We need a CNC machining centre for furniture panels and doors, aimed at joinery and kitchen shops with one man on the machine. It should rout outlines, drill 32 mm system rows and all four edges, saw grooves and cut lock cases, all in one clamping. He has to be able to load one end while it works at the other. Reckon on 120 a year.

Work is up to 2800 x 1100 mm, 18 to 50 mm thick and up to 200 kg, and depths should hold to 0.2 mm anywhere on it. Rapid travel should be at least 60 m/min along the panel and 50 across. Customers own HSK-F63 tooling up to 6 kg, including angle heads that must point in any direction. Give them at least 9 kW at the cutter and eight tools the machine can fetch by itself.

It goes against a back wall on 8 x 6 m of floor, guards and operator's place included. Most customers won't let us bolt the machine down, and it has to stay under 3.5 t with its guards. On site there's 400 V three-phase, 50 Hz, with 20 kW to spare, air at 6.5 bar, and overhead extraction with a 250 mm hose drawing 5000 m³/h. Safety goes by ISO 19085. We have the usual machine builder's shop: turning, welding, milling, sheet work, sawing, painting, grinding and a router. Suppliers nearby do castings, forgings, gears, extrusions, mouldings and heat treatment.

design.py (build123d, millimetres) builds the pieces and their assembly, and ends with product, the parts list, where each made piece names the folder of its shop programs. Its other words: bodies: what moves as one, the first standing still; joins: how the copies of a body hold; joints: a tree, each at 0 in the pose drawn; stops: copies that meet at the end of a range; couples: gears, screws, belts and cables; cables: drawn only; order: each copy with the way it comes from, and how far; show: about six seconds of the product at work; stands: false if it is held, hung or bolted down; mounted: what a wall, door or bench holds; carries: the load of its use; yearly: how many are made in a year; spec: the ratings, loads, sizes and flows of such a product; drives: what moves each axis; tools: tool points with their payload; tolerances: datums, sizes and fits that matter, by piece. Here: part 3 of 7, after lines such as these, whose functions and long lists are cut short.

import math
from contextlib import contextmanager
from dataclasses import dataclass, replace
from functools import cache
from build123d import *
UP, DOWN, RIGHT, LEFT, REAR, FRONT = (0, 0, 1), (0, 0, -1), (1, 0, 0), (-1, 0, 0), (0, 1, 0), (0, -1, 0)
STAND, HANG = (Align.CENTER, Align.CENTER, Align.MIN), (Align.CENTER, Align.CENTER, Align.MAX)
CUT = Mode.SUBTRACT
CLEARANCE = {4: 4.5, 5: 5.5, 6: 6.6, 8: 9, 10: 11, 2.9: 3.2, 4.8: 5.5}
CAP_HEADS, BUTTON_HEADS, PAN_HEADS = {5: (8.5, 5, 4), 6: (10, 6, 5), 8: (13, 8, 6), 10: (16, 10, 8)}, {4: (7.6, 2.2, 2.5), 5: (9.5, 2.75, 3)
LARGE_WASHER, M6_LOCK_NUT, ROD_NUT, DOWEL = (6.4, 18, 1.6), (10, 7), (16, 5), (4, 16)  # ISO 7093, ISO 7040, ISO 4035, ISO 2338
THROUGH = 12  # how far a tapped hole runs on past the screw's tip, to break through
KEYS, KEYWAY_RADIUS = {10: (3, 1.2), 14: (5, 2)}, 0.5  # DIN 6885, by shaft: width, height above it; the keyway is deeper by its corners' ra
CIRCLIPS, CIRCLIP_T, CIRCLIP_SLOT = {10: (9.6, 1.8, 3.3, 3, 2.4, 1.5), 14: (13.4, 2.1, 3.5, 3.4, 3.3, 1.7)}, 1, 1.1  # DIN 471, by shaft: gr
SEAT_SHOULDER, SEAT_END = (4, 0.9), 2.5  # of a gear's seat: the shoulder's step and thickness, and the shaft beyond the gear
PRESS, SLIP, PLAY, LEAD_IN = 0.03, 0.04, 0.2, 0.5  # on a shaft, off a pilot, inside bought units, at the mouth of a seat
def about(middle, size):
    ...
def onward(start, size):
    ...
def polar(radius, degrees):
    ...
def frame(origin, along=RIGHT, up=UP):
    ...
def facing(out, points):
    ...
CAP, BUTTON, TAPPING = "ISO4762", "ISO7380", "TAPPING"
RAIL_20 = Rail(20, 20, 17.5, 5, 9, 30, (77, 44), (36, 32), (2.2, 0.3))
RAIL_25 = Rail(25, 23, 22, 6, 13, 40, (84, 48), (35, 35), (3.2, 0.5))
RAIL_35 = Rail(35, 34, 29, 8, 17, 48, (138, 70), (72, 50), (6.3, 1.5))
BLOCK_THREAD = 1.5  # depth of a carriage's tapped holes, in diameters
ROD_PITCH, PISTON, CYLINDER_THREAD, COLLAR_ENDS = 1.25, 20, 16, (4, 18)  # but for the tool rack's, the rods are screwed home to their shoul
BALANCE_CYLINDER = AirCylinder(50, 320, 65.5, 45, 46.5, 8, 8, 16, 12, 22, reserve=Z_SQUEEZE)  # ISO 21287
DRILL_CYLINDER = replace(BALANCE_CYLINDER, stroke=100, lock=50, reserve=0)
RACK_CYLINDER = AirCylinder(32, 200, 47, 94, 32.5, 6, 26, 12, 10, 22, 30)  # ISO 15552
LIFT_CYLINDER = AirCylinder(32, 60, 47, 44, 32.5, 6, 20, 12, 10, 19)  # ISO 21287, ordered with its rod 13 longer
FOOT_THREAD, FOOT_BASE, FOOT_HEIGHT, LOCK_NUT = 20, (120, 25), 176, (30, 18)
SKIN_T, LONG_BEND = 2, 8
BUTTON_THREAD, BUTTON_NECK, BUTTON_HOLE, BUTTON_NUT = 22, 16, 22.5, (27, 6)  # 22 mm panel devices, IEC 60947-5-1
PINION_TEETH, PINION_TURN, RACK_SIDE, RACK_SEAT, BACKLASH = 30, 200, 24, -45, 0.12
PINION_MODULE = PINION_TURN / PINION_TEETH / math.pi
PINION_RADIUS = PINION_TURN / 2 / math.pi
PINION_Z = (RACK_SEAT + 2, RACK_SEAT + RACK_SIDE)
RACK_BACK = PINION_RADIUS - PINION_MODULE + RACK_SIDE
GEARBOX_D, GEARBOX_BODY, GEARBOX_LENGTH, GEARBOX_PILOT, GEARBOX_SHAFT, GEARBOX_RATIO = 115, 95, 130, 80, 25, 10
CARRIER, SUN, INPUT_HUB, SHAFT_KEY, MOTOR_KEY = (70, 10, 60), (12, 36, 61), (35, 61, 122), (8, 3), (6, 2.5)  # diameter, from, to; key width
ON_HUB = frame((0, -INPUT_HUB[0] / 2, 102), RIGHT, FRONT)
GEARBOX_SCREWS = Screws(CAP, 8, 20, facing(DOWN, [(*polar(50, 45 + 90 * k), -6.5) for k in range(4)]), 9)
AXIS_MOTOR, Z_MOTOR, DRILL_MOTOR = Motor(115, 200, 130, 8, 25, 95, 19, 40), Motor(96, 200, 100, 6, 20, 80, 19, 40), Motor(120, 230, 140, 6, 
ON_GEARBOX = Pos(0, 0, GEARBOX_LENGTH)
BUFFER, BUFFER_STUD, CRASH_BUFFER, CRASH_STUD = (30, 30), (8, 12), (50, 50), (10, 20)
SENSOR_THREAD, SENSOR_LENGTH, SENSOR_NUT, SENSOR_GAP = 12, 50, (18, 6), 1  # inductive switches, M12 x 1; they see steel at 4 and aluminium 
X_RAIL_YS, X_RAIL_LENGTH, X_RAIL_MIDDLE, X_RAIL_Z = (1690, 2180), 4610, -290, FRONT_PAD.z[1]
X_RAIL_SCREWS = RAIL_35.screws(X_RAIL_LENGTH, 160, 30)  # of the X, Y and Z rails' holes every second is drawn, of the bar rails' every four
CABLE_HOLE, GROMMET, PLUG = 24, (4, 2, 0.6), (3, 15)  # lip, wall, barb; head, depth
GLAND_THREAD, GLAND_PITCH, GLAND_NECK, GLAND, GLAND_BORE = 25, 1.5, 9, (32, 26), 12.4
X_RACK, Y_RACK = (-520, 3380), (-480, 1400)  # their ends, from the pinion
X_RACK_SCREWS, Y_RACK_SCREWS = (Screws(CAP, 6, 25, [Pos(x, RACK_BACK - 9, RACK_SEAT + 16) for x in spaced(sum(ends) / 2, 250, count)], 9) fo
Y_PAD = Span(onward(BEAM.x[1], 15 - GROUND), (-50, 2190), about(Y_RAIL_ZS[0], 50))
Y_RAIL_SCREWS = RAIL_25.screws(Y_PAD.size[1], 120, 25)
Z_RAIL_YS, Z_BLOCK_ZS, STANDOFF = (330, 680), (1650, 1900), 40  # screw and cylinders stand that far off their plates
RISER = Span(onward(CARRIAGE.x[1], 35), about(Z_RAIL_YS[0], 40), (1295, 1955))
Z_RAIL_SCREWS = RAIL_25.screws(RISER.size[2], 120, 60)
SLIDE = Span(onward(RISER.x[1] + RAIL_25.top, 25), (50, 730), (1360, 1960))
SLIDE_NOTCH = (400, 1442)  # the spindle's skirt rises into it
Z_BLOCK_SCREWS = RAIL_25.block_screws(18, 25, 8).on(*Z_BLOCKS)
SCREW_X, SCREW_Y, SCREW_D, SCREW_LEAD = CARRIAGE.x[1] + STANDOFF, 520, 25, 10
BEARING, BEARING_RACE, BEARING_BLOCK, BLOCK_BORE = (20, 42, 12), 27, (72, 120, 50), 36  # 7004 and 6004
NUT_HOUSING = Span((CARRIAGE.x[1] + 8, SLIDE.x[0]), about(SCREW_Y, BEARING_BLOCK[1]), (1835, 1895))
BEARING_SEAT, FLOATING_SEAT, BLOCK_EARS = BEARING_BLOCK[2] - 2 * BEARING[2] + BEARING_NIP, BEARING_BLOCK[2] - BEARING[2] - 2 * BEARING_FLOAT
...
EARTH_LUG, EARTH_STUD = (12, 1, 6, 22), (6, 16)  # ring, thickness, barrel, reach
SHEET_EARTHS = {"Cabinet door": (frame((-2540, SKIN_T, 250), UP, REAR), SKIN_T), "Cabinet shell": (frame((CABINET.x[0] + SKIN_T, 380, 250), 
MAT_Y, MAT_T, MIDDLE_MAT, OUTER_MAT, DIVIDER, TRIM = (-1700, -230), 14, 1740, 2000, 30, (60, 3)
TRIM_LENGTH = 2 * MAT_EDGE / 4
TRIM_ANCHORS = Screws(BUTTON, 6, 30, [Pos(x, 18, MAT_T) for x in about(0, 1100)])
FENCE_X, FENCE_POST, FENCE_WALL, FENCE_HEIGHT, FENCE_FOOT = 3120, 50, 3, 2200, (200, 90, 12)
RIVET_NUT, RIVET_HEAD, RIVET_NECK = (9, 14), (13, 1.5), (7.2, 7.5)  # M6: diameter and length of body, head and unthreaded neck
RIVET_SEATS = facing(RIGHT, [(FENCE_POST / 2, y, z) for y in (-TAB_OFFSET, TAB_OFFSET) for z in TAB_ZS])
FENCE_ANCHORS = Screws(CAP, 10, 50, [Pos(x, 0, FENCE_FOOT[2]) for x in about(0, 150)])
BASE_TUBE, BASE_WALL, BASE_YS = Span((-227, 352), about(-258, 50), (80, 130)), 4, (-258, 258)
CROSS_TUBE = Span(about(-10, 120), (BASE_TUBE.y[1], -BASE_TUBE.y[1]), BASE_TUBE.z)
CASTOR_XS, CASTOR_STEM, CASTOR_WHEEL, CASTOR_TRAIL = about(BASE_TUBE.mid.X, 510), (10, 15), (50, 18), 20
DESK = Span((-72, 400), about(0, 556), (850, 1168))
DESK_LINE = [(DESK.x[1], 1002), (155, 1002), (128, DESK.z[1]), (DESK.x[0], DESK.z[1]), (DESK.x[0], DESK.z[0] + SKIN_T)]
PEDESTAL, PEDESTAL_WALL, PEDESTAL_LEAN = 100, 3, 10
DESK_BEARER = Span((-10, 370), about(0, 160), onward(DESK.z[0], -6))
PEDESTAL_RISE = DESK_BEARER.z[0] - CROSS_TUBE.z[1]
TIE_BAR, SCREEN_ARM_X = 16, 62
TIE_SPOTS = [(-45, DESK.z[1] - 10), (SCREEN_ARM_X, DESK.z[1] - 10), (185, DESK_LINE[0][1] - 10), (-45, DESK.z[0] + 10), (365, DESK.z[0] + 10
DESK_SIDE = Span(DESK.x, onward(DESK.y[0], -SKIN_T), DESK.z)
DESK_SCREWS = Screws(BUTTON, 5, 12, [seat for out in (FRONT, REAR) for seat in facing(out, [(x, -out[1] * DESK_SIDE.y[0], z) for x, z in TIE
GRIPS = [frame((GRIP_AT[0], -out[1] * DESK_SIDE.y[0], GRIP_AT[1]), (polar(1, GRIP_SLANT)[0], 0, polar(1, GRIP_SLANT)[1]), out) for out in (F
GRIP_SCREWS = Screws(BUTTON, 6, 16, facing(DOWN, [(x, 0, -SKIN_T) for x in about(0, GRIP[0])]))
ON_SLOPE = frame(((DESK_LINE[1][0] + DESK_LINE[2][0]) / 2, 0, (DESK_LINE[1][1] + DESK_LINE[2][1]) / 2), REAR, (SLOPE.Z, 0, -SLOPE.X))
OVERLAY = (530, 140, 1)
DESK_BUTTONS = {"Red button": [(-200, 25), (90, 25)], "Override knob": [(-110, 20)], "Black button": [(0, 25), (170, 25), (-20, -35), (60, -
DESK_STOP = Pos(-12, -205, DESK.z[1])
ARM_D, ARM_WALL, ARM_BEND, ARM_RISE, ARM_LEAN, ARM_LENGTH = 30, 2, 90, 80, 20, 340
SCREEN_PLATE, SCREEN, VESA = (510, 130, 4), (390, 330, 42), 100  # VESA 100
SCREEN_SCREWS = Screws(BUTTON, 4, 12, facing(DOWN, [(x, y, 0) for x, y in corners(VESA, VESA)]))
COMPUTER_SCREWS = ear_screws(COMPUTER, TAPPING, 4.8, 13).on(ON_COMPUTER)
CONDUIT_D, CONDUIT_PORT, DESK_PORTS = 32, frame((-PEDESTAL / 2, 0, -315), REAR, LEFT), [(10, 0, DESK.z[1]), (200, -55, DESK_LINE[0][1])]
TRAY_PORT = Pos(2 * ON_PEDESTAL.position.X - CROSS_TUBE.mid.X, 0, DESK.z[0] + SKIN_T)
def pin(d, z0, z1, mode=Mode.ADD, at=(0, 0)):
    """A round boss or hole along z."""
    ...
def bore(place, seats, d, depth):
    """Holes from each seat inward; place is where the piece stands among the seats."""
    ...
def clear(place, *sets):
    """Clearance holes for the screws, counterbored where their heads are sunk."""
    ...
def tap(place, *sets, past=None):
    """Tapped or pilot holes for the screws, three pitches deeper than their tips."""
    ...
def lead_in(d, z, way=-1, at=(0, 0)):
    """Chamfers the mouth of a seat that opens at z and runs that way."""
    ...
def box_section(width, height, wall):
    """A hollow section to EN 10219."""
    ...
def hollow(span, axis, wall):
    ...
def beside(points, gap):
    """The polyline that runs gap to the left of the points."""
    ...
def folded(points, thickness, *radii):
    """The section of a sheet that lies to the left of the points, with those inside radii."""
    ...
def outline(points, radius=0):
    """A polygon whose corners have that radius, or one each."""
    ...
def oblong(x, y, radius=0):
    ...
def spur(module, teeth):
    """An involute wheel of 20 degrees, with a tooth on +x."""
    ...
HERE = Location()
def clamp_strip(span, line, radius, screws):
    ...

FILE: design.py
def bearing_block(seat):
    with BuildPart() as block:
        with BuildSketch():
            add(oblong(onward(-STANDOFF, BEARING_BLOCK[0]), about(0, BEARING_BLOCK[1]), (0, 6, 6, 0)))
        extrude(amount=BEARING_BLOCK[2])
        pin(BLOCK_BORE, 0, seat, CUT)
        pin(BEARING[1], seat, BEARING_BLOCK[2], CUT)
        lead_in(BEARING[1], BEARING_BLOCK[2])
        tap(HERE, BLOCK_SCREWS, BEARING_CAP_SCREWS)
        bore(HERE, BLOCK_BUFFERS, BUFFER_STUD[0], BUFFER_STUD[1] + 4)
    return block.part


@cache
def make_bearing_block():
    return bearing_block(BEARING_SEAT)


@cache
def make_floating_block():
    return bearing_block(FLOATING_SEAT)


@cache
def make_bearing_cap():
    with BuildPart() as cap:
        with BuildSketch(Plane.XY.offset(BEARING_BLOCK[2])):
            RectangleRounded(*BEARING_CAP[:2], 10)
            Circle(BLOCK_BORE / 2, mode=CUT)
        extrude(amount=BEARING_CAP[2])
        clear(HERE, BEARING_CAP_SCREWS)
    return cap.part


@cache
def make_nut_housing():
    axis = (SCREW_X - NUT_HOUSING.mid.X, 0)
    with BuildPart() as housing:
        with BuildSketch(NUT_HOUSING.side("z")):
            add(oblong(NUT_HOUSING.x, NUT_HOUSING.y, (6, 0, 0, 6)))
        extrude(amount=NUT_HOUSING.size[2])
        pin(BALL_NUT[0], *about(0, NUT_HOUSING.size[2]), CUT, axis)
        lead_in(BALL_NUT[0], -NUT_HOUSING.size[2] / 2, 1, axis)
        tap(NUT_HOUSING.place, NUT_SCREWS.on(ON_NUT), NUT_HOUSING_SCREWS)
        bore(NUT_HOUSING.place, SLIDE_PORTS[-1:], GREASE_WAY, SLIDE.x[1] - SCREW_X)
    return housing.part


@cache
def make_motor_plate():
    with BuildPart() as plate:
        with BuildSketch(MOTOR_PLATE.side("z")):
            add(oblong(MOTOR_PLATE.x, MOTOR_PLATE.y, 8))
            with Locations(*(tuple(seat.position)[:2] for seat in MOTOR_PLATE_SCREWS.seats)):
                SlotOverall(BELT_SLOT, CLEARANCE[MOTOR_PLATE_SCREWS.d], mode=CUT)
        extrude(amount=MOTOR_PLATE.size[2])
        bore(MOTOR_PLATE.place, [ON_MOTOR_PLATE], Z_MOTOR.pilot, MOTOR_PLATE.size[2])
        tap(MOTOR_PLATE.place, Z_MOTOR.screws.on(ON_MOTOR_PLATE), past=THROUGH)
        tap(MOTOR_PLATE.place, GUARD_SCREWS)
    return plate.part


@cache
def make_belt_guard():
    (left, right), (front, rear), (low, high), relief = BELT_GUARD.x, BELT_GUARD.y, BELT_GUARD.z, 5
    with BuildPart() as guard:
        with BuildSketch(BELT_GUARD.side("x")):
            add(folded([(front, high), (front, low), (rear, low), (rear, high)], GUARD_T, GUARD_BEND))
        extrude(amount=BELT_GUARD.size[0] - relief)
        with BuildSketch(BELT_GUARD.side("y", relief)):
            add(folded([(right - relief, low), (right, low), (right, high)], GUARD_T, GUARD_BEND))
        extrude(amount=BELT_GUARD.size[1] - 2 * relief)
        with BuildSketch(BELT_GUARD.side("z")):
            add(oblong((left, left + GUARD_NOTCH), about(SCREW_Y, BEARING_CAP[1]), (0, relief, relief, 0)))  # passes the screw
        extrude(amount=GUARD_T, mode=CUT)
        clear(BELT_GUARD.place, GUARD_SCREWS)
    return guard.part


@cache
def make_cylinder_bracket():
    with BuildPart() as bracket:
        with BuildSketch():
            add(oblong(onward(-STANDOFF, BRACKET[0]), about(0, BRACKET[1]), (0, 8, 8, 0)))
        extrude(amount=-BRACKET[2])
        clear(HERE, HANGING_SCREWS)
        tap(HERE, BRACKET_SCREWS)
    return bracket.part


def rod_lug(cylinder, screws):
    with BuildPart() as lug:
        with BuildSketch():
            add(oblong(onward(-LUG_STANDOFF, ROD_LUG[0]), about(0, ROD_LUG[1]), (0, 15, 15, 0)))
        extrude(amount=ROD_LUG[2])
        pin(cylinder.thread, 0, ROD_LUG[2], CUT)
        tap(HERE, screws)
    return lug.part


@cache
def make_rod_lug():
    return rod_lug(BALANCE_CYLINDER, LUG_SCREWS)


@cache
def make_magazine_lug():
    return rod_lug(RACK_CYLINDER, RACK_LUG_SCREWS)


@cache
def make_y_chain_arm():
    (left, right), (low, high) = Y_ARM.x, Y_ARM.z
    with BuildPart() as arm:
        with BuildSketch(Y_ARM.side("y")):
            add(folded([(right, low), (right, high), (left, high)], ARM_T, LONG_BEND))
        extrude(amount=Y_ARM.size[1])
        clear(Y_ARM.place, Y_ARM_SCREWS)
        tap(Y_ARM.place, Y_CHAIN.screws.on(Y_TOW))
    return arm.part


@cache
def make_z_chain_arm():
    (left, right), (front, rear) = Z_ARM.x, Z_ARM.y
    with BuildPart() as arm:
        with BuildSketch(Z_ARM.side("z")):
            add(folded([(right, rear), (left, rear), (left, front)], ARM_T, LONG_BEND))
        extrude(amount=Z_ARM.size[2])
        clear(Z_ARM.place, Z_ARM_SCREWS)
        tap(Z_ARM.place, Z_CHAIN.screws.on(Z_TOW))
    return arm.part


@cache
def make_slide_plate():
    with BuildPart() as plate:
        with BuildSketch(SLIDE.side("x")):
            (front, rear), (low, high), (notch_y, notch_z) = SLIDE.y, SLIDE.z, SLIDE_NOTCH
            add(outline([(front, low), (notch_y, low), (notch_y, notch_z), (rear, notch_z), (rear, high), (front, high)], 10))
            add(oblong(about(DRILL_LIFT.position.Y, 110), (1400, 1820), 25), mode=CUT)
            add(oblong(about(SPINDLE.position.Y, 130), (SLIDE_NOTCH[1] + 50, 1780), 25), mode=CUT)
        extrude(amount=SLIDE.size[0])
        clear(SLIDE.place, Z_BLOCK_SCREWS, NUT_HOUSING_SCREWS, LUG_SCREWS.on(BALANCE_LUG), BRACKET_SCREWS.on(DRILL_LIFT))
        tap(SLIDE.place, SPINDLE_SCREWS.on(SPINDLE), DRILL_RAIL_SCREWS.on(*DRILL_RAILS), Z_ARM_SCREWS, ear_screws(DISTRIBUTOR).on(SLIDE_GREASE))
        bore(SLIDE.place, SLIDE_PORTS, GREASE_WAY, SLIDE.size[0])
    return plate.part


# ---- Positioner
def pear(inset):
    """The hull of a circle round the spindle and one round the pinion."""
    large, small = (radius - inset for radius in C_HOUSING)
    touch = math.degrees(math.acos((large - small) / C_CENTRES))
    with BuildSketch() as shape:
        Circle(large)
        with Locations((C_CENTRES, 0)):
            Circle(small)
        Polygon(polar(large, -touch), *(Vector(C_CENTRES, 0) + Vector(polar(small, a)) for a in (-touch, touch)), polar(large, touch), align=None)
    return shape.sketch


@cache
def make_positioner_housing():
    with BuildPart() as housing:
        extrude(pear(0), amount=C_DEPTH, dir=DOWN)
        extrude(Pos(0, 0, -C_ROOF) * pear(C_WALL), amount=C_DEPTH, dir=DOWN, mode=CUT)
        pin(NOSE_COLLAR[0], 0, -C_ROOF, CUT)
        pin(C_PILOT, 0, -C_ROOF, CUT, (C_CENTRES, 0))
        lead_in(NOSE_COLLAR[0], 0)
        lead_in(C_PILOT, 0, at=(C_CENTRES, 0))
        clear(HERE, C_HOUSING_SCREWS, C_MOTOR_SCREWS.on(ON_C_MOTOR))
        tap(HERE, C_COVER_SCREWS)
    return housing.part


@cache
def make_positioner_cover():
    with BuildPart() as cover:
        with BuildSketch(Plane.XY.offset(-C_DEPTH)):
            add(pear(-2))
            Circle(C_HUB / 2 + 1, mode=CUT)
        extrude(amount=-C_COVER_T)
        clear(HERE, C_COVER_SCREWS)
    return cover.part

@cache
def make_positioner_ring():
    hole, depth, radius, count = C_PIN_HOLES
    with BuildPart() as ring:
        extrude(Pos(0, 0, C_TEETH_Z[0]) * spur(C_MODULE, C_RING_TEETH), amount=C_TEETH_Z[1] - C_TEETH_Z[0], dir=UP)
        pin(C_HUB, C_RING_FACE, C_TEETH_Z[0])
        fillet(ring.edges().filter_by(GeomType.CIRCLE).filter_by(lambda edge: edge.is_closed).sort_by(Axis.Z)[-1], C_HUB_FILLET)
        pin(C_RING_BORE, C_RING_FACE, C_BEARING_Z, CUT)
        pin(C_BEARING[1] - JOURNAL_FIT, C_BEARING_Z, C_TEETH_Z[1], CUT)
        fillet(ring.edges().filter_by(GeomType.CIRCLE).filter_by_position(Axis.Z, *about(C_BEARING_Z, 0.1)).sort_by(SortBy.RADIUS)[-1], C_HUB_FILLET)
        lead_in(C_BEARING[1] - JOURNAL_FIT, C_TEETH_Z[1])
        pin(BORE_RING[1], *onward(-NOSE_COLLAR[1], SNAP_RING_SLOT), CUT)
        bore(HERE, facing(DOWN, [(*polar(radius, 360 * k / count), C_RING_FACE) for k in range(count)]), hole, depth)
    return ring.part


def plain_gear(module, teeth, z, hole):
    with BuildPart() as gear:
        extrude(Pos(0, 0, z[0]) * spur(module, teeth), amount=z[1] - z[0], dir=UP)
        pin(hole, *z, CUT)
        with BuildSketch(Plane.XY.offset(z[0])):
            RectangleRounded(hole / 2 + KEYS[hole][1] + KEYWAY_RADIUS, KEYS[hole][0], KEYWAY_RADIUS, align=(Align.MIN, Align.CENTER))
        extrude(amount=z[1] - z[0], mode=CUT)
        lead_in(hole, z[1])
        lead_in(hole, z[0], 1)
    return gear.part


@cache
def make_positioner_pinion():
    return plain_gear(C_MODULE, C_PINION_TEETH, C_TEETH_Z, C_SHAFT)


def spindle_skirt(inset):
    ends, width, (near, far) = SPINDLE_SKIRT
    return oblong((ends[0] + inset, ends[1] - inset), about(0, width - 2 * inset), [r - inset for r in (near, far, far, near)])


@cache
def make_spindle_skirt_plate():
    with BuildPart() as plate:
        with BuildSketch():
            add(spindle_skirt(-3))
            add(pear(-SKIRT_GAP), mode=CUT)
            RectangleRounded(*[SPINDLE_SIDE + 2 * SKIRT_GAP] * 2, 12, mode=CUT)
            with Locations(SPINDLE_SUCTION):
                Circle(SUCTION_TUBE[0] / 2 - DUCT_WALL, mode=CUT)
        extrude(amount=SKIRT_T)
        clear(ON_SKIRT, YOKE_SCREWS.on(ON_YOKE), SPINDLE_BRUSH_SCREWS.on(ON_SKIRT), FLAP_SCREWS.on(FLAPS[0]))
    return plate.part


@cache
def make_skirt_bracket():
    with BuildPart() as bracket:
        Box(*SKIRT_BRACKET.size)
        clear(SKIRT_BRACKET.place, SKIRT_BRACKET_SCREWS)
        tap(SPINDLE * SKIRT_BRACKET.place, SKIRT_CYLINDER_SCREWS.on(ON_YOKE), past=THROUGH)
    return bracket.part


def round_tube(size, wall):
    with BuildPart() as tube:
        pin(size[0], 0, size[1])
        pin(size[0] - 2 * wall, 0, size[1], CUT)
    return tube.part


@cache
def make_suction_tube():
    return round_tube(SUCTION_TUBE, DUCT_WALL)


@cache
def make_short_suction_tube():
    return round_tube(SHORT_SUCTION_TUBE, DUCT_WALL)


@cache
def make_suction_sleeve():
    return round_tube(SUCTION_SLEEVE, DUCT_WALL)


@cache
def make_duct_spigot():
    return round_tube(SPIGOT, DUCT_WALL)


# ---- Drill block
@cache
def make_drill_back_plate():
    with BuildPart() as plate:
        with BuildSketch(BACK_PLATE.side("x")):
            add(oblong(BACK_PLATE.y, BACK_PLATE.z, (0, 0, 10, 10)))
        extrude(amount=BACK_PLATE.size[0])
        clear(BACK_PLATE.place, DRILL_BLOCK_SCREWS, DRILL_SCREWS.on(DRILL))
        bore(BACK_PLATE.place, [Pos(BACK_PLATE.mid.X, DRILL_LIFT.position.Y, BACK_PLATE.z[1])], DRILL_CYLINDER.thread, DRILL_CYLINDER.rod_end + 4)
    return plate.part


@cache
def make_drill_housing():
    with BuildPart() as housing:
        with BuildSketch():
            add(outline(DRILL_OUTLINE, 10))
        extrude(amount=DRILL_HEIGHT)
        with BuildSketch(Plane.XY.offset(DRILL_FLOOR)):
            add(outline(beside([*DRILL_OUTLINE, *DRILL_OUTLINE[:2]], DRILL_WALL)[1:-1], 12))
        extrude(amount=DRILL_HEIGHT, mode=CUT)
        bore(HERE, [Pos(*at, DRILL_FLOOR) for at, _, _ in TRAIN[1:]], SLEEVE[0], DRILL_FLOOR)
        for at, _, _ in TRAIN[1:]:
            lead_in(SLEEVE[0], 0, 1, at)
        bore(HERE, facing(DOWN, [(*at, 0) for at in HEAD_PIN_SPOTS]), HEAD_PIN[0], HEAD_PIN[1] + 3)
        bore(HERE, COVER_DOWELS, DOWEL[0], DOWEL[1] + 3)
        tap(HERE, DRILL_SCREWS, DRILL_COVER_SCREWS, DRILL_SKIRT_SCREWS)
    return housing.part


@cache
def make_drill_cover():
    with BuildPart() as cover:
        with BuildSketch(Plane.XY.offset(DRILL_HEIGHT)):
            add(outline(DRILL_OUTLINE, 10))
        extrude(amount=DRILL_COVER_T)
        bore(HERE, [ON_DRILL_MOTOR], DRILL_MOTOR.pilot, DRILL_COVER_T)
        lead_in(DRILL_MOTOR.pilot, ON_DRILL_MOTOR.position.Z, at=MOTOR_SPOT)
        bore(HERE, COVER_DOWELS, DOWEL[0], DRILL_COVER_T)
        bore(HERE, [ON_NIPPLE], NIPPLE[0], DRILL_COVER_T)
        clear(HERE, DRILL_COVER_SCREWS)
        tap(HERE, DRILL_MOTOR.screws.on(ON_DRILL_MOTOR))
    return cover.part


@cache
def make_drill_gear():
    return plain_gear(DRILL_MODULE, DRILL_TEETH, DRILL_GEAR_Z, DRILL_SHAFT)


@cache
def make_cross_head_gear():
    return plain_gear(DRILL_MODULE, HEAD_TEETH, DRILL_GEAR_Z, DRILL_SHAFT)


@cache
def make_drill_pinion():
    return plain_gear(DRILL_MODULE, MOTOR_TEETH, DRILL_GEAR_Z, DRILL_MOTOR.shaft)


def drill_skirt(inset):
    x, y, radius = DRILL_SKIRT
    return oblong((x[0] + inset, x[1] - inset), (y[0] + inset, y[1] - inset), radius - inset)


@cache
def make_drill_skirt_plate():
    with BuildPart() as plate:
        with BuildSketch():
            add(drill_skirt(-3))
            for end in (BIT_SPOTS[0], BIT_SPOTS[-1]):
                SlotCenterPoint(Vector(end) / 2, end, SLEEVE_GAP, mode=CUT)
            for (at, _, _), pin_spot in zip(HEADS, HEAD_PIN_SPOTS):
                SlotCenterPoint(Vector(at) + (Vector(pin_spot) - Vector(at)) / 3, at, SLEEVE_GAP, mode=CUT)
            with Locations(LOOM_SPOT):
                Circle(CABLE_HOLE / 2, mode=CUT)
            with Locations(DRILL_SUCTION):
                Circle(SUCTION_TUBE[0] / 2 - DUCT_WALL, mode=CUT)
        extrude(amount=-SKIRT_T)
        clear(HERE, DRILL_SKIRT_SCREWS, DRILL_BRUSH_SCREWS)
        clear(DRILL, FLAP_SCREWS.on(FLAPS[1]))
    return plate.part


# ---- Hood
def opening_behind(cover):
    return oblong(about(cover.mid.X, cover.size[0] - 2 * WINDOW_LAP), about(cover.mid.Z, cover.size[2] - 2 * WINDOW_LAP), 20)


@cache
def make_hood_front():
    (left, right), front = HOOD.x, HOOD.y[0]
    with BuildPart() as shell:
        with BuildSketch(HOOD.side("z")):
            add(folded([(left, CHEEK.y[1]), (left, front), (right, front), (right, HOOD_SEAM)], HOOD_WALL, *HOOD_RADII))
        extrude(amount=HOOD.size[2])
        with BuildSketch(HOOD.side("y", HOOD.size[1] - HOOD_WALL)):
            add(opening_behind(WINDOW))
        extrude(amount=HOOD_WALL, mode=CUT)
        clear(HOOD.place, WINDOW_SCREWS, GRIP_SCREWS.on(HOOD_GRIP))
    return shell.part


@cache
def make_hood_back():
    (left, right), rear = HOOD.x, HOOD.y[1]
    with BuildPart() as shell:
        with BuildSketch(HOOD.side("z")):
            add(folded([(right, HOOD_SEAM), (right, rear), (left, rear)], HOOD_WALL, HOOD_RADII[1]))
        extrude(amount=HOOD.size[2])
        with BuildSketch(HOOD.side("y")):
            add(opening_behind(HATCH))
        extrude(amount=HOOD_WALL, mode=CUT)
        bore(HOOD.place, facing(RIGHT, [(right, *port) for port in BOX_PORTS]), 2 * CABLE_HOLE, HOOD_WALL)
        tap(HOOD.place, SIDE_BOX_SCREWS, HEAD_VALVE_SCREWS, BOARD_SCREWS.on(ON_BOARD), HATCH_SCREWS)
    return shell.part


@cache
def make_hood_hatch():
    with BuildPart() as hatch:
        with BuildSketch(HATCH.side("y")):
            add(oblong(HATCH.x, HATCH.z, 10))
        extrude(amount=HOOD_WALL)
        clear(HATCH.place, HATCH_SCREWS)
    return hatch.part


@cache
def make_hood_cheek():
    with BuildPart() as cheek:
        Box(*CHEEK.size)
        clear(CHEEK.place, CHEEK_SCREWS)
    return cheek.part


def hood_plan():
    large, small = (radius + HOOD_WALL for radius in HOOD_RADII)
    return oblong(HOOD.x, HOOD.y, (large, small, small, 0))


@cache
def make_hood_roof():
    with BuildPart() as roof:
        with BuildSketch(ROOF.side("z")):
            add(hood_plan())
            add(oblong((ROOF.x[0] - 20, ROOF_NOTCH[0]), ROOF_NOTCH[1], 10), mode=CUT)
            with Locations(CHAIN_SLOT[0]):
                RectangleRounded(*CHAIN_SLOT[1], 8, mode=CUT)
            with Locations(SPIGOT_AT):
                Circle(SPIGOT[0] / 2 - DUCT_WALL, mode=CUT)
            with Locations(*ROOF_PORTS):
                Circle(CABLE_HOLE, mode=CUT)
        extrude(amount=HOOD_PLATE)
    return roof.part


@cache
def make_hood_sill():
    with BuildPart() as sill:
        with BuildSketch(SILL.side("z")):
            add(hood_plan())
            add(oblong(about(RIM.mid.X, RIM.size[0] - 2 * SILL_LAP), about(RIM.mid.Y, RIM.size[1] - 2 * SILL_LAP), [RIM_RADIUS - SILL_LAP] * 3 + [0]), mode=CUT)
            add(oblong((SILL.x[0] - 10, RIM.mid.X), (RIM_LINE[0][1], RIM.y[1] - SILL_LAP)), mode=CUT)
        extrude(amount=HOOD_PLATE)
    return sill.part


@cache
def make_hood_rim():
    with BuildPart() as rim:
        with BuildSketch(RIM.side("z")):
            add(folded(RIM_LINE, HOOD_PLATE, RIM_RADIUS))
        extrude(amount=RIM.size[2])
        clear(RIM.place, RIM_SCREWS)
        bore(RIM.place, [ON_RIM], CLEARANCE[LASER_THREAD[0]], HOOD_PLATE)
    return rim.part


@cache
def make_hood_curtain_strip():
    return clamp_strip(HOOD_CURTAIN, beside(RIM_LINE, HOOD_PLATE), RIM_RADIUS, RIM_SCREWS)


@cache
def make_side_curtain_bracket():
    (left, right), (front, rear), (low, high), bend = SIDE_FLAP.x, SIDE_FLAP.y, SIDE_FLAP.z, 4
    with BuildPart() as bracket:
        with BuildSketch(SIDE_FLAP.side("y")):
            add(folded([(left, high), (left, SIDE_FLAP_STEP), (right - HOOD_PLATE, SIDE_FLAP_STEP), (right - HOOD_PLATE, low)], HOOD_PLATE, bend))
        extrude(amount=SIDE_FLAP_TAB)
        with BuildSketch(SIDE_FLAP.side("x", SIDE_FLAP.size[0] - HOOD_PLATE)):
            tab, relief = rear - SIDE_FLAP_TAB, SIDE_FLAP_STEP - 2 * bend
            add(outline([(front, low), (tab, low), (tab, relief), (tab - bend, relief), (tab - bend, SIDE_FLAP_WING), (front, SIDE_FLAP_WING)], (6, 0, 0, 0, 6, 6)))
        extrude(amount=HOOD_PLATE)
        clear(SIDE_FLAP.place, SIDE_FLAP_SCREWS, SIDE_CURTAIN_SCREWS)
    return bracket.part


@cache
def make_side_curtain_strip():
    with BuildPart() as strip:
        with BuildSketch(SIDE_CURTAIN.side("x", CURTAIN_T)):
            add(oblong(SIDE_CURTAIN.y, STRIP_Z, 3))
        extrude(amount=SKIN_T)
        tap(SIDE_CURTAIN.place, SIDE_CURTAIN_SCREWS)
    return strip.part


@cache
def make_window():
    with BuildPart() as pane:
        with BuildSketch(WINDOW.side("y")):
            add(oblong(WINDOW.x, WINDOW.z, 10))
        extrude(amount=WINDOW.size[1])
        bore(WINDOW.place, WINDOW_SCREWS.seats, WINDOW_HOLE, WINDOW_SCREWS.length)
    return pane.part


@cache
def make_plenum():
    (front, rear), (low, high) = PLENUM.y, PLENUM.z
    with BuildPart() as pan:
        with BuildSketch(PLENUM.side("x")):
            add(folded([(front, high), (front, low), (rear, low), (rear, high)], HOOD_T, 4))
        extrude(amount=PLENUM.size[0])
        bore(PLENUM.place, [Pos(*at, low + HOOD_T) for at in SUCTION_SPOTS], SUCTION_SLEEVE[0] - 2 * DUCT_WALL, HOOD_T)
        with BuildSketch(PLENUM.side("y")), Locations((PLENUM.mid.X, INLET_Z)):
            RectangleRounded(*PLENUM_INLET, 10)
        extrude(amount=HOOD_T, mode=CUT)
    return pan.part


@cache
def make_plenum_end():
    with BuildPart() as end:
        with BuildSketch(Plane.YZ):
            add(oblong(about(0, PLENUM.size[1]), about(0, PLENUM.size[2]), (4 + HOOD_T, 4 + HOOD_T, 0, 0)))
        extrude(amount=HOOD_T / 2, both=True)
    return end.part


@cache
def make_cable_post():
    with BuildPart() as post:
        hollow(POST, "z", POST_WALL)
    return post.part


@cache
def make_chain_bearer():
    with BuildPart() as bearer:
        with BuildSketch(CHAIN_BEARER.side("y")):
            add(oblong(CHAIN_BEARER.x, CHAIN_BEARER.z, 6))
        extrude(amount=ARM_T)
        tap(CHAIN_BEARER.place, Z_CHAIN.anchor_screws.on(Z_ANCHOR))
    return bearer.part


@cache
def make_side_box():
    (left, right), (front, rear) = SIDE_BOX.x, SIDE_BOX.y
    with BuildPart() as box:
        with BuildSketch(SIDE_BOX.side("z")):
            add(folded([(left + HOOD_T, front - BOX_FLANGE), (left + HOOD_T, front), (right, front), (right, rear), (left + HOOD_T, rear), (left + HOOD_T, rear + BOX_FLANGE)], HOOD_T, 4))
        extrude(amount=SIDE_BOX.size[2])
        clear(SIDE_BOX.place, SIDE_BOX_SCREWS)
    return box.part


@cache
def make_side_box_cap():
    with BuildPart() as cap:
        with BuildSketch(BOX_CAP.side("z")):
            add(oblong(BOX_CAP.x, BOX_CAP.y, (0, 4 + HOOD_T, 4 + HOOD_T, 0)))
        extrude(amount=HOOD_T)
    return cap.part


@cache
def make_valve_board():
    with BuildPart() as board:
        with BuildSketch():
            Rectangle(*BOARD[:2])
        extrude(amount=BOARD[2])
        clear(HERE, BOARD_SCREWS)
    return board.part


# ---- Table
@cache
def make_bar_foot():
    with BuildPart() as foot:
        Box(*BAR_FOOT.size)
        clear(BAR_FOOT.place, BAR_BLOCK_SCREWS)
        tap(BAR_FOOT.place, BAR_SCREWS)
    return foot.part


def bar_section():
    depth, low, high = CLIP_GROOVE
    with BuildSketch() as section:
        add(oblong(BAR.x, BAR.z, 2))
        for x, width in ((-SIDE_X, SIDE_CHAMBER), (0, VACUUM_CHAMBER), (SIDE_X, SIDE_CHAMBER)):
            add(oblong(about(x, width), (BAR.z[0] + BAR_FLOOR, BAR.z[1] - BAR_ROOF), 3), mode=CUT)
        for x in BAR.x:
            add(oblong(about(x, 2 * depth), (low, high), 1), mode=CUT)
    return section.sketch


@cache
def make_support_bar():
    with BuildPart() as bar:
        with BuildSketch(BAR.side("y")):
            add(bar_section())
        extrude(amount=BAR.size[1])
        clear(BAR.place, BAR_SCREWS)
        bore(BAR.place, [Pos(0, y, BAR.z[1]) for y in PORT_YS], TOUCH_VALVE, BAR_ROOF)
        bore(BAR.place, [Pos(-SIDE_X, y, BAR.z[1]) for y in STOP_YS], STOP_PIN + 1, BAR_ROOF)
        bore(BAR.place, facing(DOWN, [(-SIDE_X, y, BAR.z[0]) for y in STOP_YS]), STOP_THREAD, BAR_FLOOR)
        bore(BAR.place, facing(DOWN, [(0, HOSE_Y, BAR.z[0])]), TAIL_THREAD[0], BAR_FLOOR)
        tap(BAR.place, LIFT_BRACKET_SCREWS, HANDLE_SCREWS, BAR_CAP_SCREWS)
    return bar.part


@cache
def make_bar_cap():
    with BuildPart() as cap:
        with BuildSketch(BAR_CAP.side("y")):
            add(oblong(BAR_CAP.x, BAR_CAP.z, 2))
        extrude(amount=BAR_CAP.size[1])
        clear(BAR_CAP.place, HANDLE_SCREWS)
    return cap.part


@cache
def make_lift_bracket():
    with BuildPart() as bracket:
        with BuildSketch(LIFT_BRACKET.side("z")):
            add(oblong(LIFT_BRACKET.x, LIFT_BRACKET.y, 4))
            with Locations((LIFT_X, LIFT_YS[0])):
                Circle(LIFT_CYLINDER.rod / 2 + 1, mode=CUT)
        extrude(amount=LIFT_BRACKET.size[2])
        clear(LIFT_BRACKET.place, LIFT_BRACKET_SCREWS, LIFT_CYLINDER_SCREWS.on(LIFT_CYLINDERS[0]))
    return bracket.part


@cache
def make_lifter():
    (front, rear), (low, high), (width, notch) = LIFTER.y, LIFTER.z, LIFTER_NOTCH
    notches = [point for y in LIFT_YS for point in ((y - width / 2, low), (y - width / 2, notch), (y + width / 2, notch), (y + width / 2, low))]
    with BuildPart() as lifter:
        with BuildSketch(LIFTER.side("x")):
            add(outline([(front, high - 25), (front + 90, low), *notches, (rear - 90, low), (rear, high - 25), (rear, high), (front, high)], 7))
        extrude(amount=LIFTER.size[0])
        clear(LIFTER.place, LIFT_DISC_SCREWS.on(*LIFT_DISCS))
    return lifter.part


@cache
def make_lifter_disc():
    with BuildPart() as disc:
        with BuildSketch():
            Circle(LIFT_DISC[0] / 2)
            with Locations((0, -DISC_FLAT)):
                Rectangle(LIFT_DISC[0], 20, align=(Align.CENTER, Align.MAX), mode=CUT)
        extrude(amount=LIFT_DISC[1])
        bore(HERE, facing(FRONT, [(0, -DISC_FLAT, LIFT_X - LIFTER.x[1])]), LIFT_CYLINDER.thread, LIFT_CYLINDER.rod_end + 4)
        tap(HERE, LIFT_DISC_SCREWS)
    return disc.part


@cache
def make_side_post():
    """It carries the side rail, and ends the bars' travel."""
    with BuildPart() as post:
        Box(*SIDE_POST, align=(Align.MAX, Align.CENTER, Align.MIN))
        clear(Pos(0, POST_YS[0], 0), SIDE_RAIL_SCREWS)
    return post.part


@cache
def make_side_rail():
    with BuildPart() as rail:
        Box(*SIDE_RAIL.size)
        clear(SIDE_RAIL.place, SIDE_RAIL_SCREWS)
        bore(SIDE_RAIL.place, [seat * Pos(0, 0, STOP_NECK) for seat in SIDE_STOPS], STOP_THREAD, STOP_NECK)
    return rail.part


# ---- Cabinet
def stud_hole(place, sheet):
    seat, thickness = SHEET_EARTHS[sheet]
    bore(place, [seat], EARTH_STUD[0], thickness)


@cache
def make_cabinet_shell():
    with BuildPart() as shell:
        with BuildSketch(CABINET.side("z")):
            add(folded(SHELL_LINE, SKIN_T, 4))
        extrude(amount=CABINET.size[2] - SEAL_GAP)
        with BuildSketch(CABINET.side("y")):
            with Locations((CABINET.mid.X, LOOM_Z)):
                SlotOverall(*CABLE_SLOT)
        extrude(amount=SKIN_T, mode=CUT)
        with BuildSketch(CABINET.side("x")):
            with Locations(*VENTS):
                RectangleRounded(VENT, VENT, 10)
        extrude(amount=SKIN_T, mode=CUT)
        bore(CABINET.place, [ISOLATOR], BUTTON_HOLE, SKIN_T)
        clear(CABINET.place, CABINET_SCREWS, SHELL_SCREWS, replace(GRILLE_SCREWS, sunk=0).on(*GRILLES))
        stud_hole(CABINET.place, "Cabinet shell")
    return shell.part


@cache
def make_cabinet_door():
    with BuildPart() as door:
        with BuildSketch(CABINET.side("z", SEAL_GAP)):
            add(folded(DOOR_LINE, SKIN_T, DOOR_RADIUS))
        extrude(amount=CABINET.size[2] - 2 * SEAL_GAP)
        clear(CABINET.place, DOOR_SCREWS)
        stud_hole(CABINET.place, "Cabinet door")
    return door.part


@cache
def make_cabinet_floor():
    with BuildPart() as floor:
        with BuildSketch(CABINET_FLOOR.side("z")):
            add(oblong(CABINET.x, CABINET.y, (3, DOOR_RADIUS + SKIN_T, 6, 6)))
        extrude(amount=CABINET_FLOOR.size[2])
    return floor.part


@cache
def make_cabinet_lid():
    with BuildPart() as lid:
        with BuildSketch(CABINET_LID.side("z")):
            add(oblong(CABINET.x, CABINET.y, (3, DOOR_RADIUS + SKIN_T, 6, 6)))
        extrude(amount=CABINET_LID.size[2])
        clear(CABINET_LID.place, LID_SCREWS)
        stud_hole(CABINET_LID.place, "Cabinet lid")
    return lid.part


@cache
def make_cabinet_post():
    with BuildPart() as post:
        Box(*CABINET_POST.size)
        tap(CABINET_POST.place, LID_SCREWS)
        tap(CABINET_POST.place, DOOR_SCREWS, past=THROUGH)
    return post.part


@cache
def make_cabinet_plinth():
    with BuildPart() as plinth:
        Box(*PLINTH.size)
        with Locations(*((x, 0, 0) for x in about(0, PLINTH_FEET))):
            Hole(FOOT_THREAD / 2)
    return plinth.part


@cache
def make_mounting_plate():
    with BuildPart() as plate:
        Box(*MOUNTING_PLATE.size)
        tap(MOUNTING_PLATE.place, *CABINET_UNIT_SCREWS)
    return plate.part


# ---- Guards
def trim_section():
    width, toe = TRIM
    return [(0, 0), (width, 0), (width, toe), (width / 2, MAT_T), (0, MAT_T)]


@cache
def make_mat_trim():
    with BuildPart() as trim:
        with BuildSketch(Plane.YZ):
            Polygon(*trim_section(), align=None)
        extrude(amount=TRIM_LENGTH / 2 - 0.5, both=True)
        clear(HERE, TRIM_ANCHORS)
    return trim.part


@cache
def make_fence_post():
    with BuildPart() as post:
        with BuildSketch(Plane.XY.offset(FENCE_FOOT[2])):
            add(box_section(FENCE_POST, FENCE_POST, FENCE_WALL))
        extrude(amount=FENCE_HEIGHT - FENCE_FOOT[2])
        bore(HERE, RIVET_SEATS, RIVET_NUT[0], FENCE_WALL)
    return post.part


@cache
def make_fence_foot():
    with BuildPart() as foot:
        with BuildSketch():
            RectangleRounded(*FENCE_FOOT[:2], 10)
        extrude(amount=FENCE_FOOT[2])
        clear(HERE, FENCE_ANCHORS)
    return foot.part


# ---- Console
@cache
def make_console_runner():
    with BuildPart() as runner:
        hollow(BASE_TUBE, "x", BASE_WALL)
        bore(BASE_TUBE.place, facing(DOWN, [(x, BASE_YS[0], BASE_TUBE.z[0]) for x in CASTOR_XS]), CLEARANCE[CASTOR_STEM[0]], BASE_WALL)
    return runner.part

@cache
def make_console_cross_tube():
    with BuildPart() as tube:
        hollow(CROSS_TUBE, "y", PEDESTAL_WALL)
    return tube.part


@cache
def make_console_pedestal():
    with BuildPart() as pedestal:
        with BuildSketch():
            add(box_section(PEDESTAL, PEDESTAL, PEDESTAL_WALL))
        extrude(amount=PEDESTAL_RISE, both=True)
        Box(PEDESTAL_RISE, PEDESTAL_RISE, PEDESTAL_RISE, rotation=(0, -PEDESTAL_LEAN, 0), mode=Mode.INTERSECT)
        bore(HERE, [CONDUIT_PORT], GLAND_THREAD, PEDESTAL_WALL)
    return pedestal.part


@cache
def make_console_bearer():
    with BuildPart() as bearer:
        with BuildSketch(DESK_BEARER.side("z")):
            add(oblong(DESK_BEARER.x, DESK_BEARER.y, 10))
            with Locations(tuple(TRAY_PORT.position)[:2]):
                Circle(CABLE_HOLE, mode=CUT)
        extrude(amount=DESK_BEARER.size[2])
    return bearer.part


@cache
def make_console_tray():
    (rear, front), low = DESK.x, DESK.z[0]
    with BuildPart() as tray:
        with BuildSketch(DESK.side("y")):
            add(folded([(rear, low), (front, low), (front, DESK_LINE[0][1] - SKIN_T)], SKIN_T, 4))
        extrude(amount=DESK.size[1])
        bore(DESK.place, [TRAY_PORT], CABLE_HOLE, SKIN_T)
        tap(DESK.place, COMPUTER_SCREWS)
    return tray.part


@cache
def make_console_top():
    with BuildPart() as top:
        with BuildSketch(DESK.side("y")):
            add(folded(DESK_LINE, SKIN_T, 4))
        extrude(amount=DESK.size[1])
        bore(DESK.place, [DESK_STOP, *(ON_SLOPE * Pos(*at, 1) for spots in DESK_BUTTONS.values() for at in spots)], BUTTON_HOLE, 2 * SKIN_T)
        bore(DESK.place, [Pos(*port) for port in DESK_PORTS], CABLE_HOLE, SKIN_T)
    return top.part


@cache
def make_console_tie():
    with BuildPart() as tie:
        Box(TIE_BAR, DESK.size[1], TIE_BAR)
        tap(Pos(TIE_SPOTS[0][0], 0, TIE_SPOTS[0][1]), DESK_SCREWS)
    return tie.part


@cache
def make_console_side():
    with BuildPart() as side:
        with BuildSketch(DESK_SIDE.side("y")):
            add(outline([(DESK.x[0], DESK.z[0]), (DESK.x[1], DESK.z[0]), *DESK_LINE[:-1]], 4))
        extrude(amount=SKIN_T)
        clear(DESK_SIDE.place, DESK_SCREWS, GRIP_SCREWS.on(GRIPS[0]))
    return side.part


@cache
def make_button_plate():
    with BuildPart() as plate:
        with BuildSketch():
            RectangleRounded(*OVERLAY[:2], 6)
            with Locations(*(at for spots in DESK_BUTTONS.values() for at in spots)):
                Circle(BUTTON_HOLE / 2, mode=CUT)
        extrude(amount=OVERLAY[2])
    return plate.part


def piped(points, radius, d, wall=0):
    """A round bar or tube along the points, with its corners bent to that radius."""
    with BuildPart() as pipe:
        with BuildLine() as path:
            FilletPolyline(*points, radius=radius)
        with BuildSketch(Plane(points[0], z_dir=Vector(points[1]) - Vector(points[0]))):
            Circle(d / 2)
            if wall:
                Circle(d / 2 - wall, mode=CUT)
        sweep(path=path.line)
    return pipe.part


@cache
def make_screen_arm():
    back, up = polar(ARM_LENGTH, 90 + ARM_LEAN)
    return piped([(0, 0, 0), (0, 0, ARM_RISE), (back, 0, ARM_RISE + up)], ARM_BEND, ARM_D, ARM_WALL)


@cache
def make_screen_plate():
    with BuildPart() as plate:
        with BuildSketch():
            RectangleRounded(*SCREEN_PLATE[:2], 6)
        extrude(amount=SCREEN_PLATE[2])
        clear(HERE, SCREEN_SCREWS)
    return plate.part


# ---- Bought: fasteners
def hexagon(across, z0, z1, mode=Mode.ADD):
    extrude(prism_face(across).moved(Pos(0, 0, z0)), amount=z1 - z0, dir=UP, mode=mode)


def prism_face(across, sides=6):
    with BuildSketch() as shape:
        RegularPolygon(across / 2, sides, major_radius=False, rotation=180 / sides)
    return shape.sketch


def slab(x, y, z, radius=0, mode=Mode.ADD):
    extrude(Pos(0, 0, z[0]) * oblong(x, y, radius), amount=z[1] - z[0], dir=UP, mode=mode)


def turned(points, mode=Mode.ADD):
    """A body of revolution about z, from (diameter, z) points."""
    revolve(Plane.XZ * outline([(d / 2, z) for d, z in points]), Axis.Z, mode=mode)


@cache
def make_screw(kind, d, length):
    head, height, key = {CAP: CAP_HEADS, BUTTON: BUTTON_HEADS, TAPPING: PAN_HEADS}[kind][d]
    crown = {CAP: [(head, 0.9 * height), (0.9 * head, height)], BUTTON: [(head, 0.2 * height), (0.8 * head, 0.7 * height), (0.5 * head, height)], TAPPING: [(head, 0.55 * height), (0.7 * head, height)]}[kind]
    tip = [(1, -length), (d, 0.8 * d - length)] if kind == TAPPING else [(d, -length)]
    with BuildPart() as screw:
        turned([(0, -length), *tip, (d, 0), (head, 0), *crown, (0, height)])
        hexagon(key, 0.45 * height, height, CUT)
    return screw.part


@cache
def make_set_screw():
    with BuildPart() as screw:
        pin(5, -8, 0)
        hexagon(2.5, -3, 0, CUT)
    return screw.part


@cache
def make_nut(d, across, height):
    with BuildPart() as nut:
        hexagon(across, 0, height)
        pin(d, 0, height, CUT)
    return nut.part


@cache
def make_ring(inside, outside, height):
    """A spacer, a clamp band or one ring of a bearing."""
    return round_tube((outside, height), (outside - inside) / 2)


@cache
def make_snap_ring(inside, outside):
    with BuildPart() as ring:
        add(make_ring(inside, outside, SNAP_RING_T))
        slab((0, outside), about(0, SNAP_RING_GAP), (0, SNAP_RING_T), mode=CUT)
    return ring.part


@cache
def make_dowel(d, length):
    with BuildPart() as dowel:
        pin(d, 0, length)
        chamfer(dowel.edges().filter_by(GeomType.CIRCLE), d / 10)
    return dowel.part


@cache
def make_grease_nipple():
    d, length, across, height = NIPPLE
    with BuildPart() as nipple:
        turned([(0, -length), (d, -length), (d, 0), (4.5, 3), (4.5, 6), (6.5, 7), (6.5, 8), (4, height), (0, height)])
        hexagon(across, 0, 3)
    return nipple.part


# ---- Bought: guides and drives
def rail_section(rail, play=0):
    side, waist, height = rail.width / 2 + play, 0.36 * rail.width + play, rail.height
    half = [(side, -play), (side, 0.45 * height), (waist, 0.58 * height), (waist, 0.68 * height), (side, 0.8 * height), (side, height + play)]
    return Plane.YZ * outline(half + [(-y, z) for y, z in half[::-1]])


def profile_rail(rail, length, screws):
    with BuildPart() as bar:
        extrude(rail_section(rail), amount=length / 2, both=True)
        clear(HERE, screws)
    return bar.part


def rail_carriage(rail):
    length, width = rail.block
    with BuildPart() as block:
        slab(about(0, 0.7 * length), about(0, width), (5, rail.top))
        slab(about(0, length), about(0, width - 2), (5, rail.top - 2))  # end caps and wipers
        extrude(rail_section(rail, PLAY / 4), amount=length, both=True, mode=CUT)
        bore(HERE, rail.block_screws(0, 0).seats, rail.screw, BLOCK_THREAD * rail.screw)
    return block.part


@cache
def make_x_rail():
    return profile_rail(RAIL_35, X_RAIL_LENGTH, X_RAIL_SCREWS)


@cache
def make_y_rail():
    return profile_rail(RAIL_25, Y_PAD.size[1], Y_RAIL_SCREWS)


@cache
def make_z_rail():
    return profile_rail(RAIL_25, RISER.size[2], Z_RAIL_SCREWS)


@cache
def make_short_rail():
    return profile_rail(RAIL_20, DRILL_RAIL_LENGTH, DRILL_RAIL_SCREWS)


@cache
def make_bar_rail():
    return profile_rail(RAIL_20, GUIDE_ENDS[1] - GUIDE_ENDS[0], GUIDE_SCREWS)


@cache
def make_carriage_35():
    return rail_carriage(RAIL_35)


@cache
def make_carriage_25():
    return rail_carriage(RAIL_25)


@cache
def make_carriage_20():
    return rail_carriage(RAIL_20)


def gear_rack(ends, screws):
    """Its teeth look toward -y, with a gap at each end."""
    pitch, slope = PINION_TURN / PINION_TEETH, math.tan(math.radians(20))
    flank = [(pitch / 4 - BACKLASH / 2 + height * slope, PINION_RADIUS + height) for height in (1.25 * PINION_MODULE, -PINION_MODULE)]
    tooth = [(-x, y) for x, y in flank] + flank[::-1]
    points = [(ends[0] + (k + 0.5) * pitch + x, y) for k in range(round((ends[1] - ends[0]) / pitch)) for x, y in tooth]
    edge = [(ends[0], RACK_BACK), (ends[0], flank[0][1]), *points, (ends[1], flank[0][1]), (ends[1], RACK_BACK)]
    with BuildPart() as rack:
        extrude(Face(Wire.make_polygon([(x, y, RACK_SEAT) for x, y in edge])), amount=RACK_SIDE, dir=UP)
        clear(HERE, screws)
    return rack.part


@cache
def make_x_rack():
    return gear_rack(X_RACK, X_RACK_SCREWS)


@cache
def make_y_rack():
    return gear_rack(Y_RACK, Y_RACK_SCREWS)


def shaft_key(d, z, size=SHAFT_KEY, mode=Mode.ADD):
    slab((0, d / 2 + size[1]), about(0, size[0]), z, mode=mode)


@cache
def make_rack_pinion():
    with BuildPart() as pinion:
        extrude(Pos(0, 0, PINION_Z[0]) * Rot(0, 0, 90) * spur(PINION_MODULE, PINION_TEETH), amount=PINION_Z[1] - PINION_Z[0], dir=UP)
        pin(GEARBOX_SHAFT, *PINION_Z, CUT)
        shaft_key(GEARBOX_SHAFT + PLAY, PINION_Z, mode=CUT)
    return pinion.part


@cache
def make_gearbox_housing():
    with BuildPart() as housing:
        pin(GEARBOX_PILOT - SLIP, -10, 0)
        pin(GEARBOX_D, 0, 20)
        pin(GEARBOX_BODY, 20, GEARBOX_LENGTH)
        slab(*[about(0, AXIS_MOTOR.side)] * 2, (GEARBOX_LENGTH - 20, GEARBOX_LENGTH), 6)
        pin(GEARBOX_SHAFT + PLAY, -10, CARRIER[1], CUT)
        pin(CARRIER[0] + PLAY, *about(sum(CARRIER[1:]) / 2, CARRIER[2] - CARRIER[1] + PLAY), CUT)
        pin(INPUT_HUB[0] + 2, CARRIER[2], INPUT_HUB[2] + PLAY, CUT)
        bore(HERE, [ON_HUB * Pos(0, 0, 40)], 8, 40)  # for the key
        pin(AXIS_MOTOR.shaft + 8, INPUT_HUB[2], GEARBOX_LENGTH, CUT)
        pin(AXIS_MOTOR.pilot, GEARBOX_LENGTH - 4, GEARBOX_LENGTH, CUT)
        tap(HERE, GEARBOX_SCREWS, AXIS_MOTOR.screws.on(ON_GEARBOX))
    return housing.part


@cache
def make_gearbox_output():
    with BuildPart() as shaft:
        pin(*CARRIER)
        pin(GEARBOX_SHAFT + PRESS, PINION_Z[0], CARRIER[1])
        shaft_key(GEARBOX_SHAFT, PINION_Z)
        pin(SUN[0] + PLAY / 2, SUN[1] - PLAY, CARRIER[2], CUT)
    return shaft.part


@cache
def make_gearbox_input():
    with BuildPart() as hub:
        pin(*SUN)
        pin(*INPUT_HUB)
        socket = (GEARBOX_LENGTH - AXIS_MOTOR.shaft_length - 1, INPUT_HUB[2])
        pin(AXIS_MOTOR.shaft, *socket, CUT)
        shaft_key(AXIS_MOTOR.shaft + PLAY, socket, MOTOR_KEY, CUT)
        bore(HERE, [ON_HUB], 5, INPUT_HUB[0] / 2)
    return hub.part


def rotor_room(motor):
    return 0.55 * motor.side, 25, 0.65 * motor.length


def motor_case(motor):
    d, low, high = rotor_room(motor)
    with BuildPart() as case:
        pin(motor.pilot - SLIP, -3, 0)
        slab(*[about(0, motor.side)] * 2, (0, motor.flange), 6)
        extrude(prism_face(min(motor.side, motor.circle - CAP_HEADS[motor.screw][0]) - 2, 8), amount=motor.length - 45)
        pin(motor.side - 12, motor.length - 45, motor.length)  # cap over encoder, brake or fan
        for x in (-20, 20):
            pin(22, motor.length, motor.length + 18, at=(x, 0))  # keyed sockets
        pin(motor.shaft + PLAY, -3, high + 20, CUT)
        pin(d + 1, low - PLAY, high + PLAY, CUT)
        clear(HERE, motor.screws)
    return case.part


def wheel_seat(d, shoulder, face):
    """A shaft's end for a gear that lies between those two heights: shoulder, key and the circlip's groove."""
    way, (width, height) = math.copysign(1, face - shoulder), KEYS[d]
    pin(d + SEAT_SHOULDER[0], shoulder - way * SEAT_SHOULDER[1], shoulder)
    pin(CIRCLIPS[d][0], face, face + way * SEAT_END)
    for z0, z1 in ((shoulder, face), (face + way * CIRCLIP_SLOT, face + way * SEAT_END)):
        pin(d - JOURNAL_FIT, z0, z1)
    shaft_key(d, sorted((shoulder + way, face - way)), (width - 2 * JOURNAL_FIT, height))


@cache
def make_circlip(d):
    groove, back, lug, wide, gap, hole = CIRCLIPS[d]
    inner, across = groove / 2, (gap + wide) / 2
    with BuildPart() as ring:
        with BuildSketch():
            with Locations((0, 0.2 * back)):
                Circle(inner + 0.8 * back)
            with Locations((0, -0.6 * inner)):
                Rectangle(gap + 2 * wide, inner + lug, align=(Align.CENTER, Align.MAX))
            Circle(inner + lug, mode=Mode.INTERSECT)
            Circle(inner, mode=CUT)
            Rectangle(gap, inner + 2 * lug, align=(Align.CENTER, Align.MAX), mode=CUT)
            with Locations(*((x, -math.sqrt((inner + lug - hole) ** 2 - across ** 2)) for x in (-across, across))):
                Circle(hole / 2, mode=CUT)
        extrude(amount=CIRCLIP_T)
    return ring.part


def motor_rotor(motor, gear_width=0):
    """Its shaft has a key, and for a gear also a shoulder and a groove."""
    d, low, high = rotor_room(motor)
    with BuildPart() as rotor:
        pin(d, low, high)
        pin(motor.shaft, gear_width - motor.shaft_length, high + 18)
        if gear_width:
            wheel_seat(motor.shaft, gear_width - motor.shaft_length, -motor.shaft_length)
        else:
            shaft_key(motor.shaft, (-motor.shaft_length, -8), MOTOR_KEY)
    return rotor.part


@cache
def make_axis_motor():
    return motor_case(AXIS_MOTOR)


@cache
def make_axis_motor_rotor():
    return motor_rotor(AXIS_MOTOR)


@cache
def make_z_motor():
    return motor_case(Z_MOTOR)


@cache
def make_z_motor_rotor():
    return motor_rotor(Z_MOTOR)


@cache
def make_drill_motor():
    return motor_case(DRILL_MOTOR)


@cache
def make_drill_motor_rotor():
    return motor_rotor(DRILL_MOTOR, DRILL_GEAR_Z[1] - DRILL_GEAR_Z[0])


@cache
def make_buffer(size, stud):
    with BuildPart() as buffer:
        pin(size[0], 0, size[1])
        chamfer(buffer.edges().sort_by(Axis.Z)[-1], 2)
        pin(stud[0], -stud[1], 0)
    return buffer.part


@cache
def make_home_switch():
    with BuildPart() as switch:
        pin(SENSOR_THREAD, 0, SENSOR_LENGTH)
        pin(9, SENSOR_LENGTH, SENSOR_LENGTH + 5)
    return switch.part


@cache
def make_ball_screw():
    with BuildPart() as screw:
        pin(SCREW_D, -THREAD_LENGTH, 0)
        pin(BEARING[0] + JOURNAL_FIT, -THREAD_LENGTH - BEARING[2] - 2, -THREAD_LENGTH)
        pin(BEARING[0], 0, JOURNAL)
        pin(SCREW_END, JOURNAL, JOURNAL + DRIVE_END)
        shaft_key(SCREW_END, onward(JOURNAL + DRIVE_END, -PULLEY_LENGTH), SCREW_KEY)
    return screw.part


@cache
def make_ball_nut():
    across, flats, thick = NUT_FLANGE
    with BuildPart() as nut:
        with BuildSketch():
            Circle(across / 2)
            Rectangle(across, flats, mode=Mode.INTERSECT)
        extrude(amount=-thick)
        pin(BALL_NUT[0] - SLIP, 0, BALL_NUT[1] - thick)
        pin(SCREW_D + PLAY / 2, -thick, BALL_NUT[1], CUT)
        clear(HERE, NUT_SCREWS)
    return nut.part


@cache
def make_shaft_nut():
    with BuildPart() as nut:
        turned([(BEARING[0], 0), (BEARING_RACE - 1, 0), (SHAFT_NUT[0], 2), SHAFT_NUT, (BEARING[0], SHAFT_NUT[1])])
        with Locations((0, 0, SHAFT_NUT[1])), PolarLocations(SHAFT_NUT[0] / 2, 4):
            Box(4, 4, 12, align=HANG, mode=CUT)
    return nut.part


def timing_pulley(d, key):
    face = (PULLEY_HUB[1] + 1.5, PULLEY_LENGTH - 1.5)
    with BuildPart() as pulley:
        with BuildSketch(Plane.XY.offset(face[0])):
            Circle(PULLEY_D / 2)
            with PolarLocations(PULLEY_D / 2 - 0.7, PULLEY_TEETH):
                Circle(1.5, mode=CUT)
        extrude(amount=face[1] - face[0])
        pin(PULLEY_HUB[0], 0, PULLEY_HUB[1])
        pin(PULLEY_FLANGE, PULLEY_HUB[1], face[0])
        pin(PULLEY_FLANGE, face[1], PULLEY_LENGTH)
        pin(d, 0, PULLEY_LENGTH, CUT)
        shaft_key(d + PLAY, (0, PULLEY_LENGTH), key, CUT)
        bore(HERE, [ON_PULLEY[d] * Pos(0, 0, 3)], 5, 14)
    return pulley.part


@cache
def make_screw_pulley():
    return timing_pulley(SCREW_END, SCREW_KEY)


@cache
def make_motor_pulley():
    return timing_pulley(Z_MOTOR.shaft, MOTOR_KEY)


@cache
def make_belt():
    with BuildPart() as belt:
        with BuildSketch(Plane.XY.offset((PULLEY_HUB[1] + PULLEY_LENGTH) / 2)):
            with Locations((BELT_CENTRES / 2, 0)):
                SlotCenterToCenter(BELT_CENTRES, PULLEY_D + 2 * BELT[1])
                SlotCenterToCenter(BELT_CENTRES, PULLEY_D, mode=CUT)
        extrude(amount=BELT[0] / 2, both=True)
    return belt.part


def cylinder_barrel(cylinder):
    cap = (cylinder.dead - PISTON) / 2
    with BuildPart() as barrel:
        slab(*[about(0, cylinder.side - 2)] * 2, (0, cylinder.length), 4)
        for z in (0, cylinder.length - cap):
            slab(*[about(0, cylinder.side)] * 2, (z, z + cap), 4)
        if cylinder.collar:
            pin(cylinder.collar, -COLLAR_ENDS[0], cylinder.length + COLLAR_ENDS[1])
        if cylinder.lock:
            with Locations(frame((0, 0, cylinder.length - cap - cylinder.lock / 2), REAR, RIGHT)):
                Cylinder(cylinder.lock / 2 - 8, cylinder.side, align=STAND)  # the lock's spring cartridge
        pin(cylinder.bore, cap, cylinder.length - cylinder.lock - cap, CUT)
        pin(cylinder.rod + PLAY / 2, cap, cylinder.shoulder, CUT)
        bore(HERE, cylinder.screws(0, 0).seats + cylinder.screws(0, 0, True).seats, cylinder.screw, CYLINDER_THREAD)
    return barrel.part


def cylinder_rod(cylinder):
    cap = (cylinder.dead - PISTON) / 2
    with BuildPart() as rod:
        pin(cylinder.bore - PLAY / 2, *onward(cap + cylinder.reserve, PISTON))
        pin(cylinder.rod, cap + cylinder.reserve, cylinder.shoulder)
        pin(cylinder.thread, cylinder.shoulder, cylinder.shoulder + cylinder.rod_end)
    return rod.part


@cache
def make_balance_cylinder():
    return cylinder_barrel(BALANCE_CYLINDER)


@cache
def make_balance_rod():
    return cylinder_rod(BALANCE_CYLINDER)


@cache
def make_drill_cylinder():
    return cylinder_barrel(DRILL_CYLINDER)


@cache
def make_drill_cylinder_rod():
    return cylinder_rod(DRILL_CYLINDER)


@cache
def make_magazine_cylinder():
    return cylinder_barrel(RACK_CYLINDER)


@cache
def make_magazine_rod():
    return cylinder_rod(RACK_CYLINDER)


@cache
def make_lift_cylinder():
    return cylinder_barrel(LIFT_CYLINDER)


@cache
def make_lift_rod():
    return cylinder_rod(LIFT_CYLINDER)


@cache
def make_skirt_cylinder():
    (width, depth, length), (inside, rod, low), (guide, spacing, _), under = SKIRT_CYLINDER, SKIRT_BORE, SKIRT_RODS, SKIRT_YOKE[2] + YOKE_GAP
    with BuildPart() as body:
        slab(about(0, width), about(0, depth), onward(under, length), 3)
        pin(inside, low, low + SKIRT_STROKE + PISTON, CUT)
        pin(rod + PLAY / 2, under, low, CUT)
        for x in about(0, spacing):
            pin(guide + PLAY / 4, *onward(under, length), CUT, (x, 0))
        clear(HERE, SKIRT_CYLINDER_SCREWS)
    return body.part
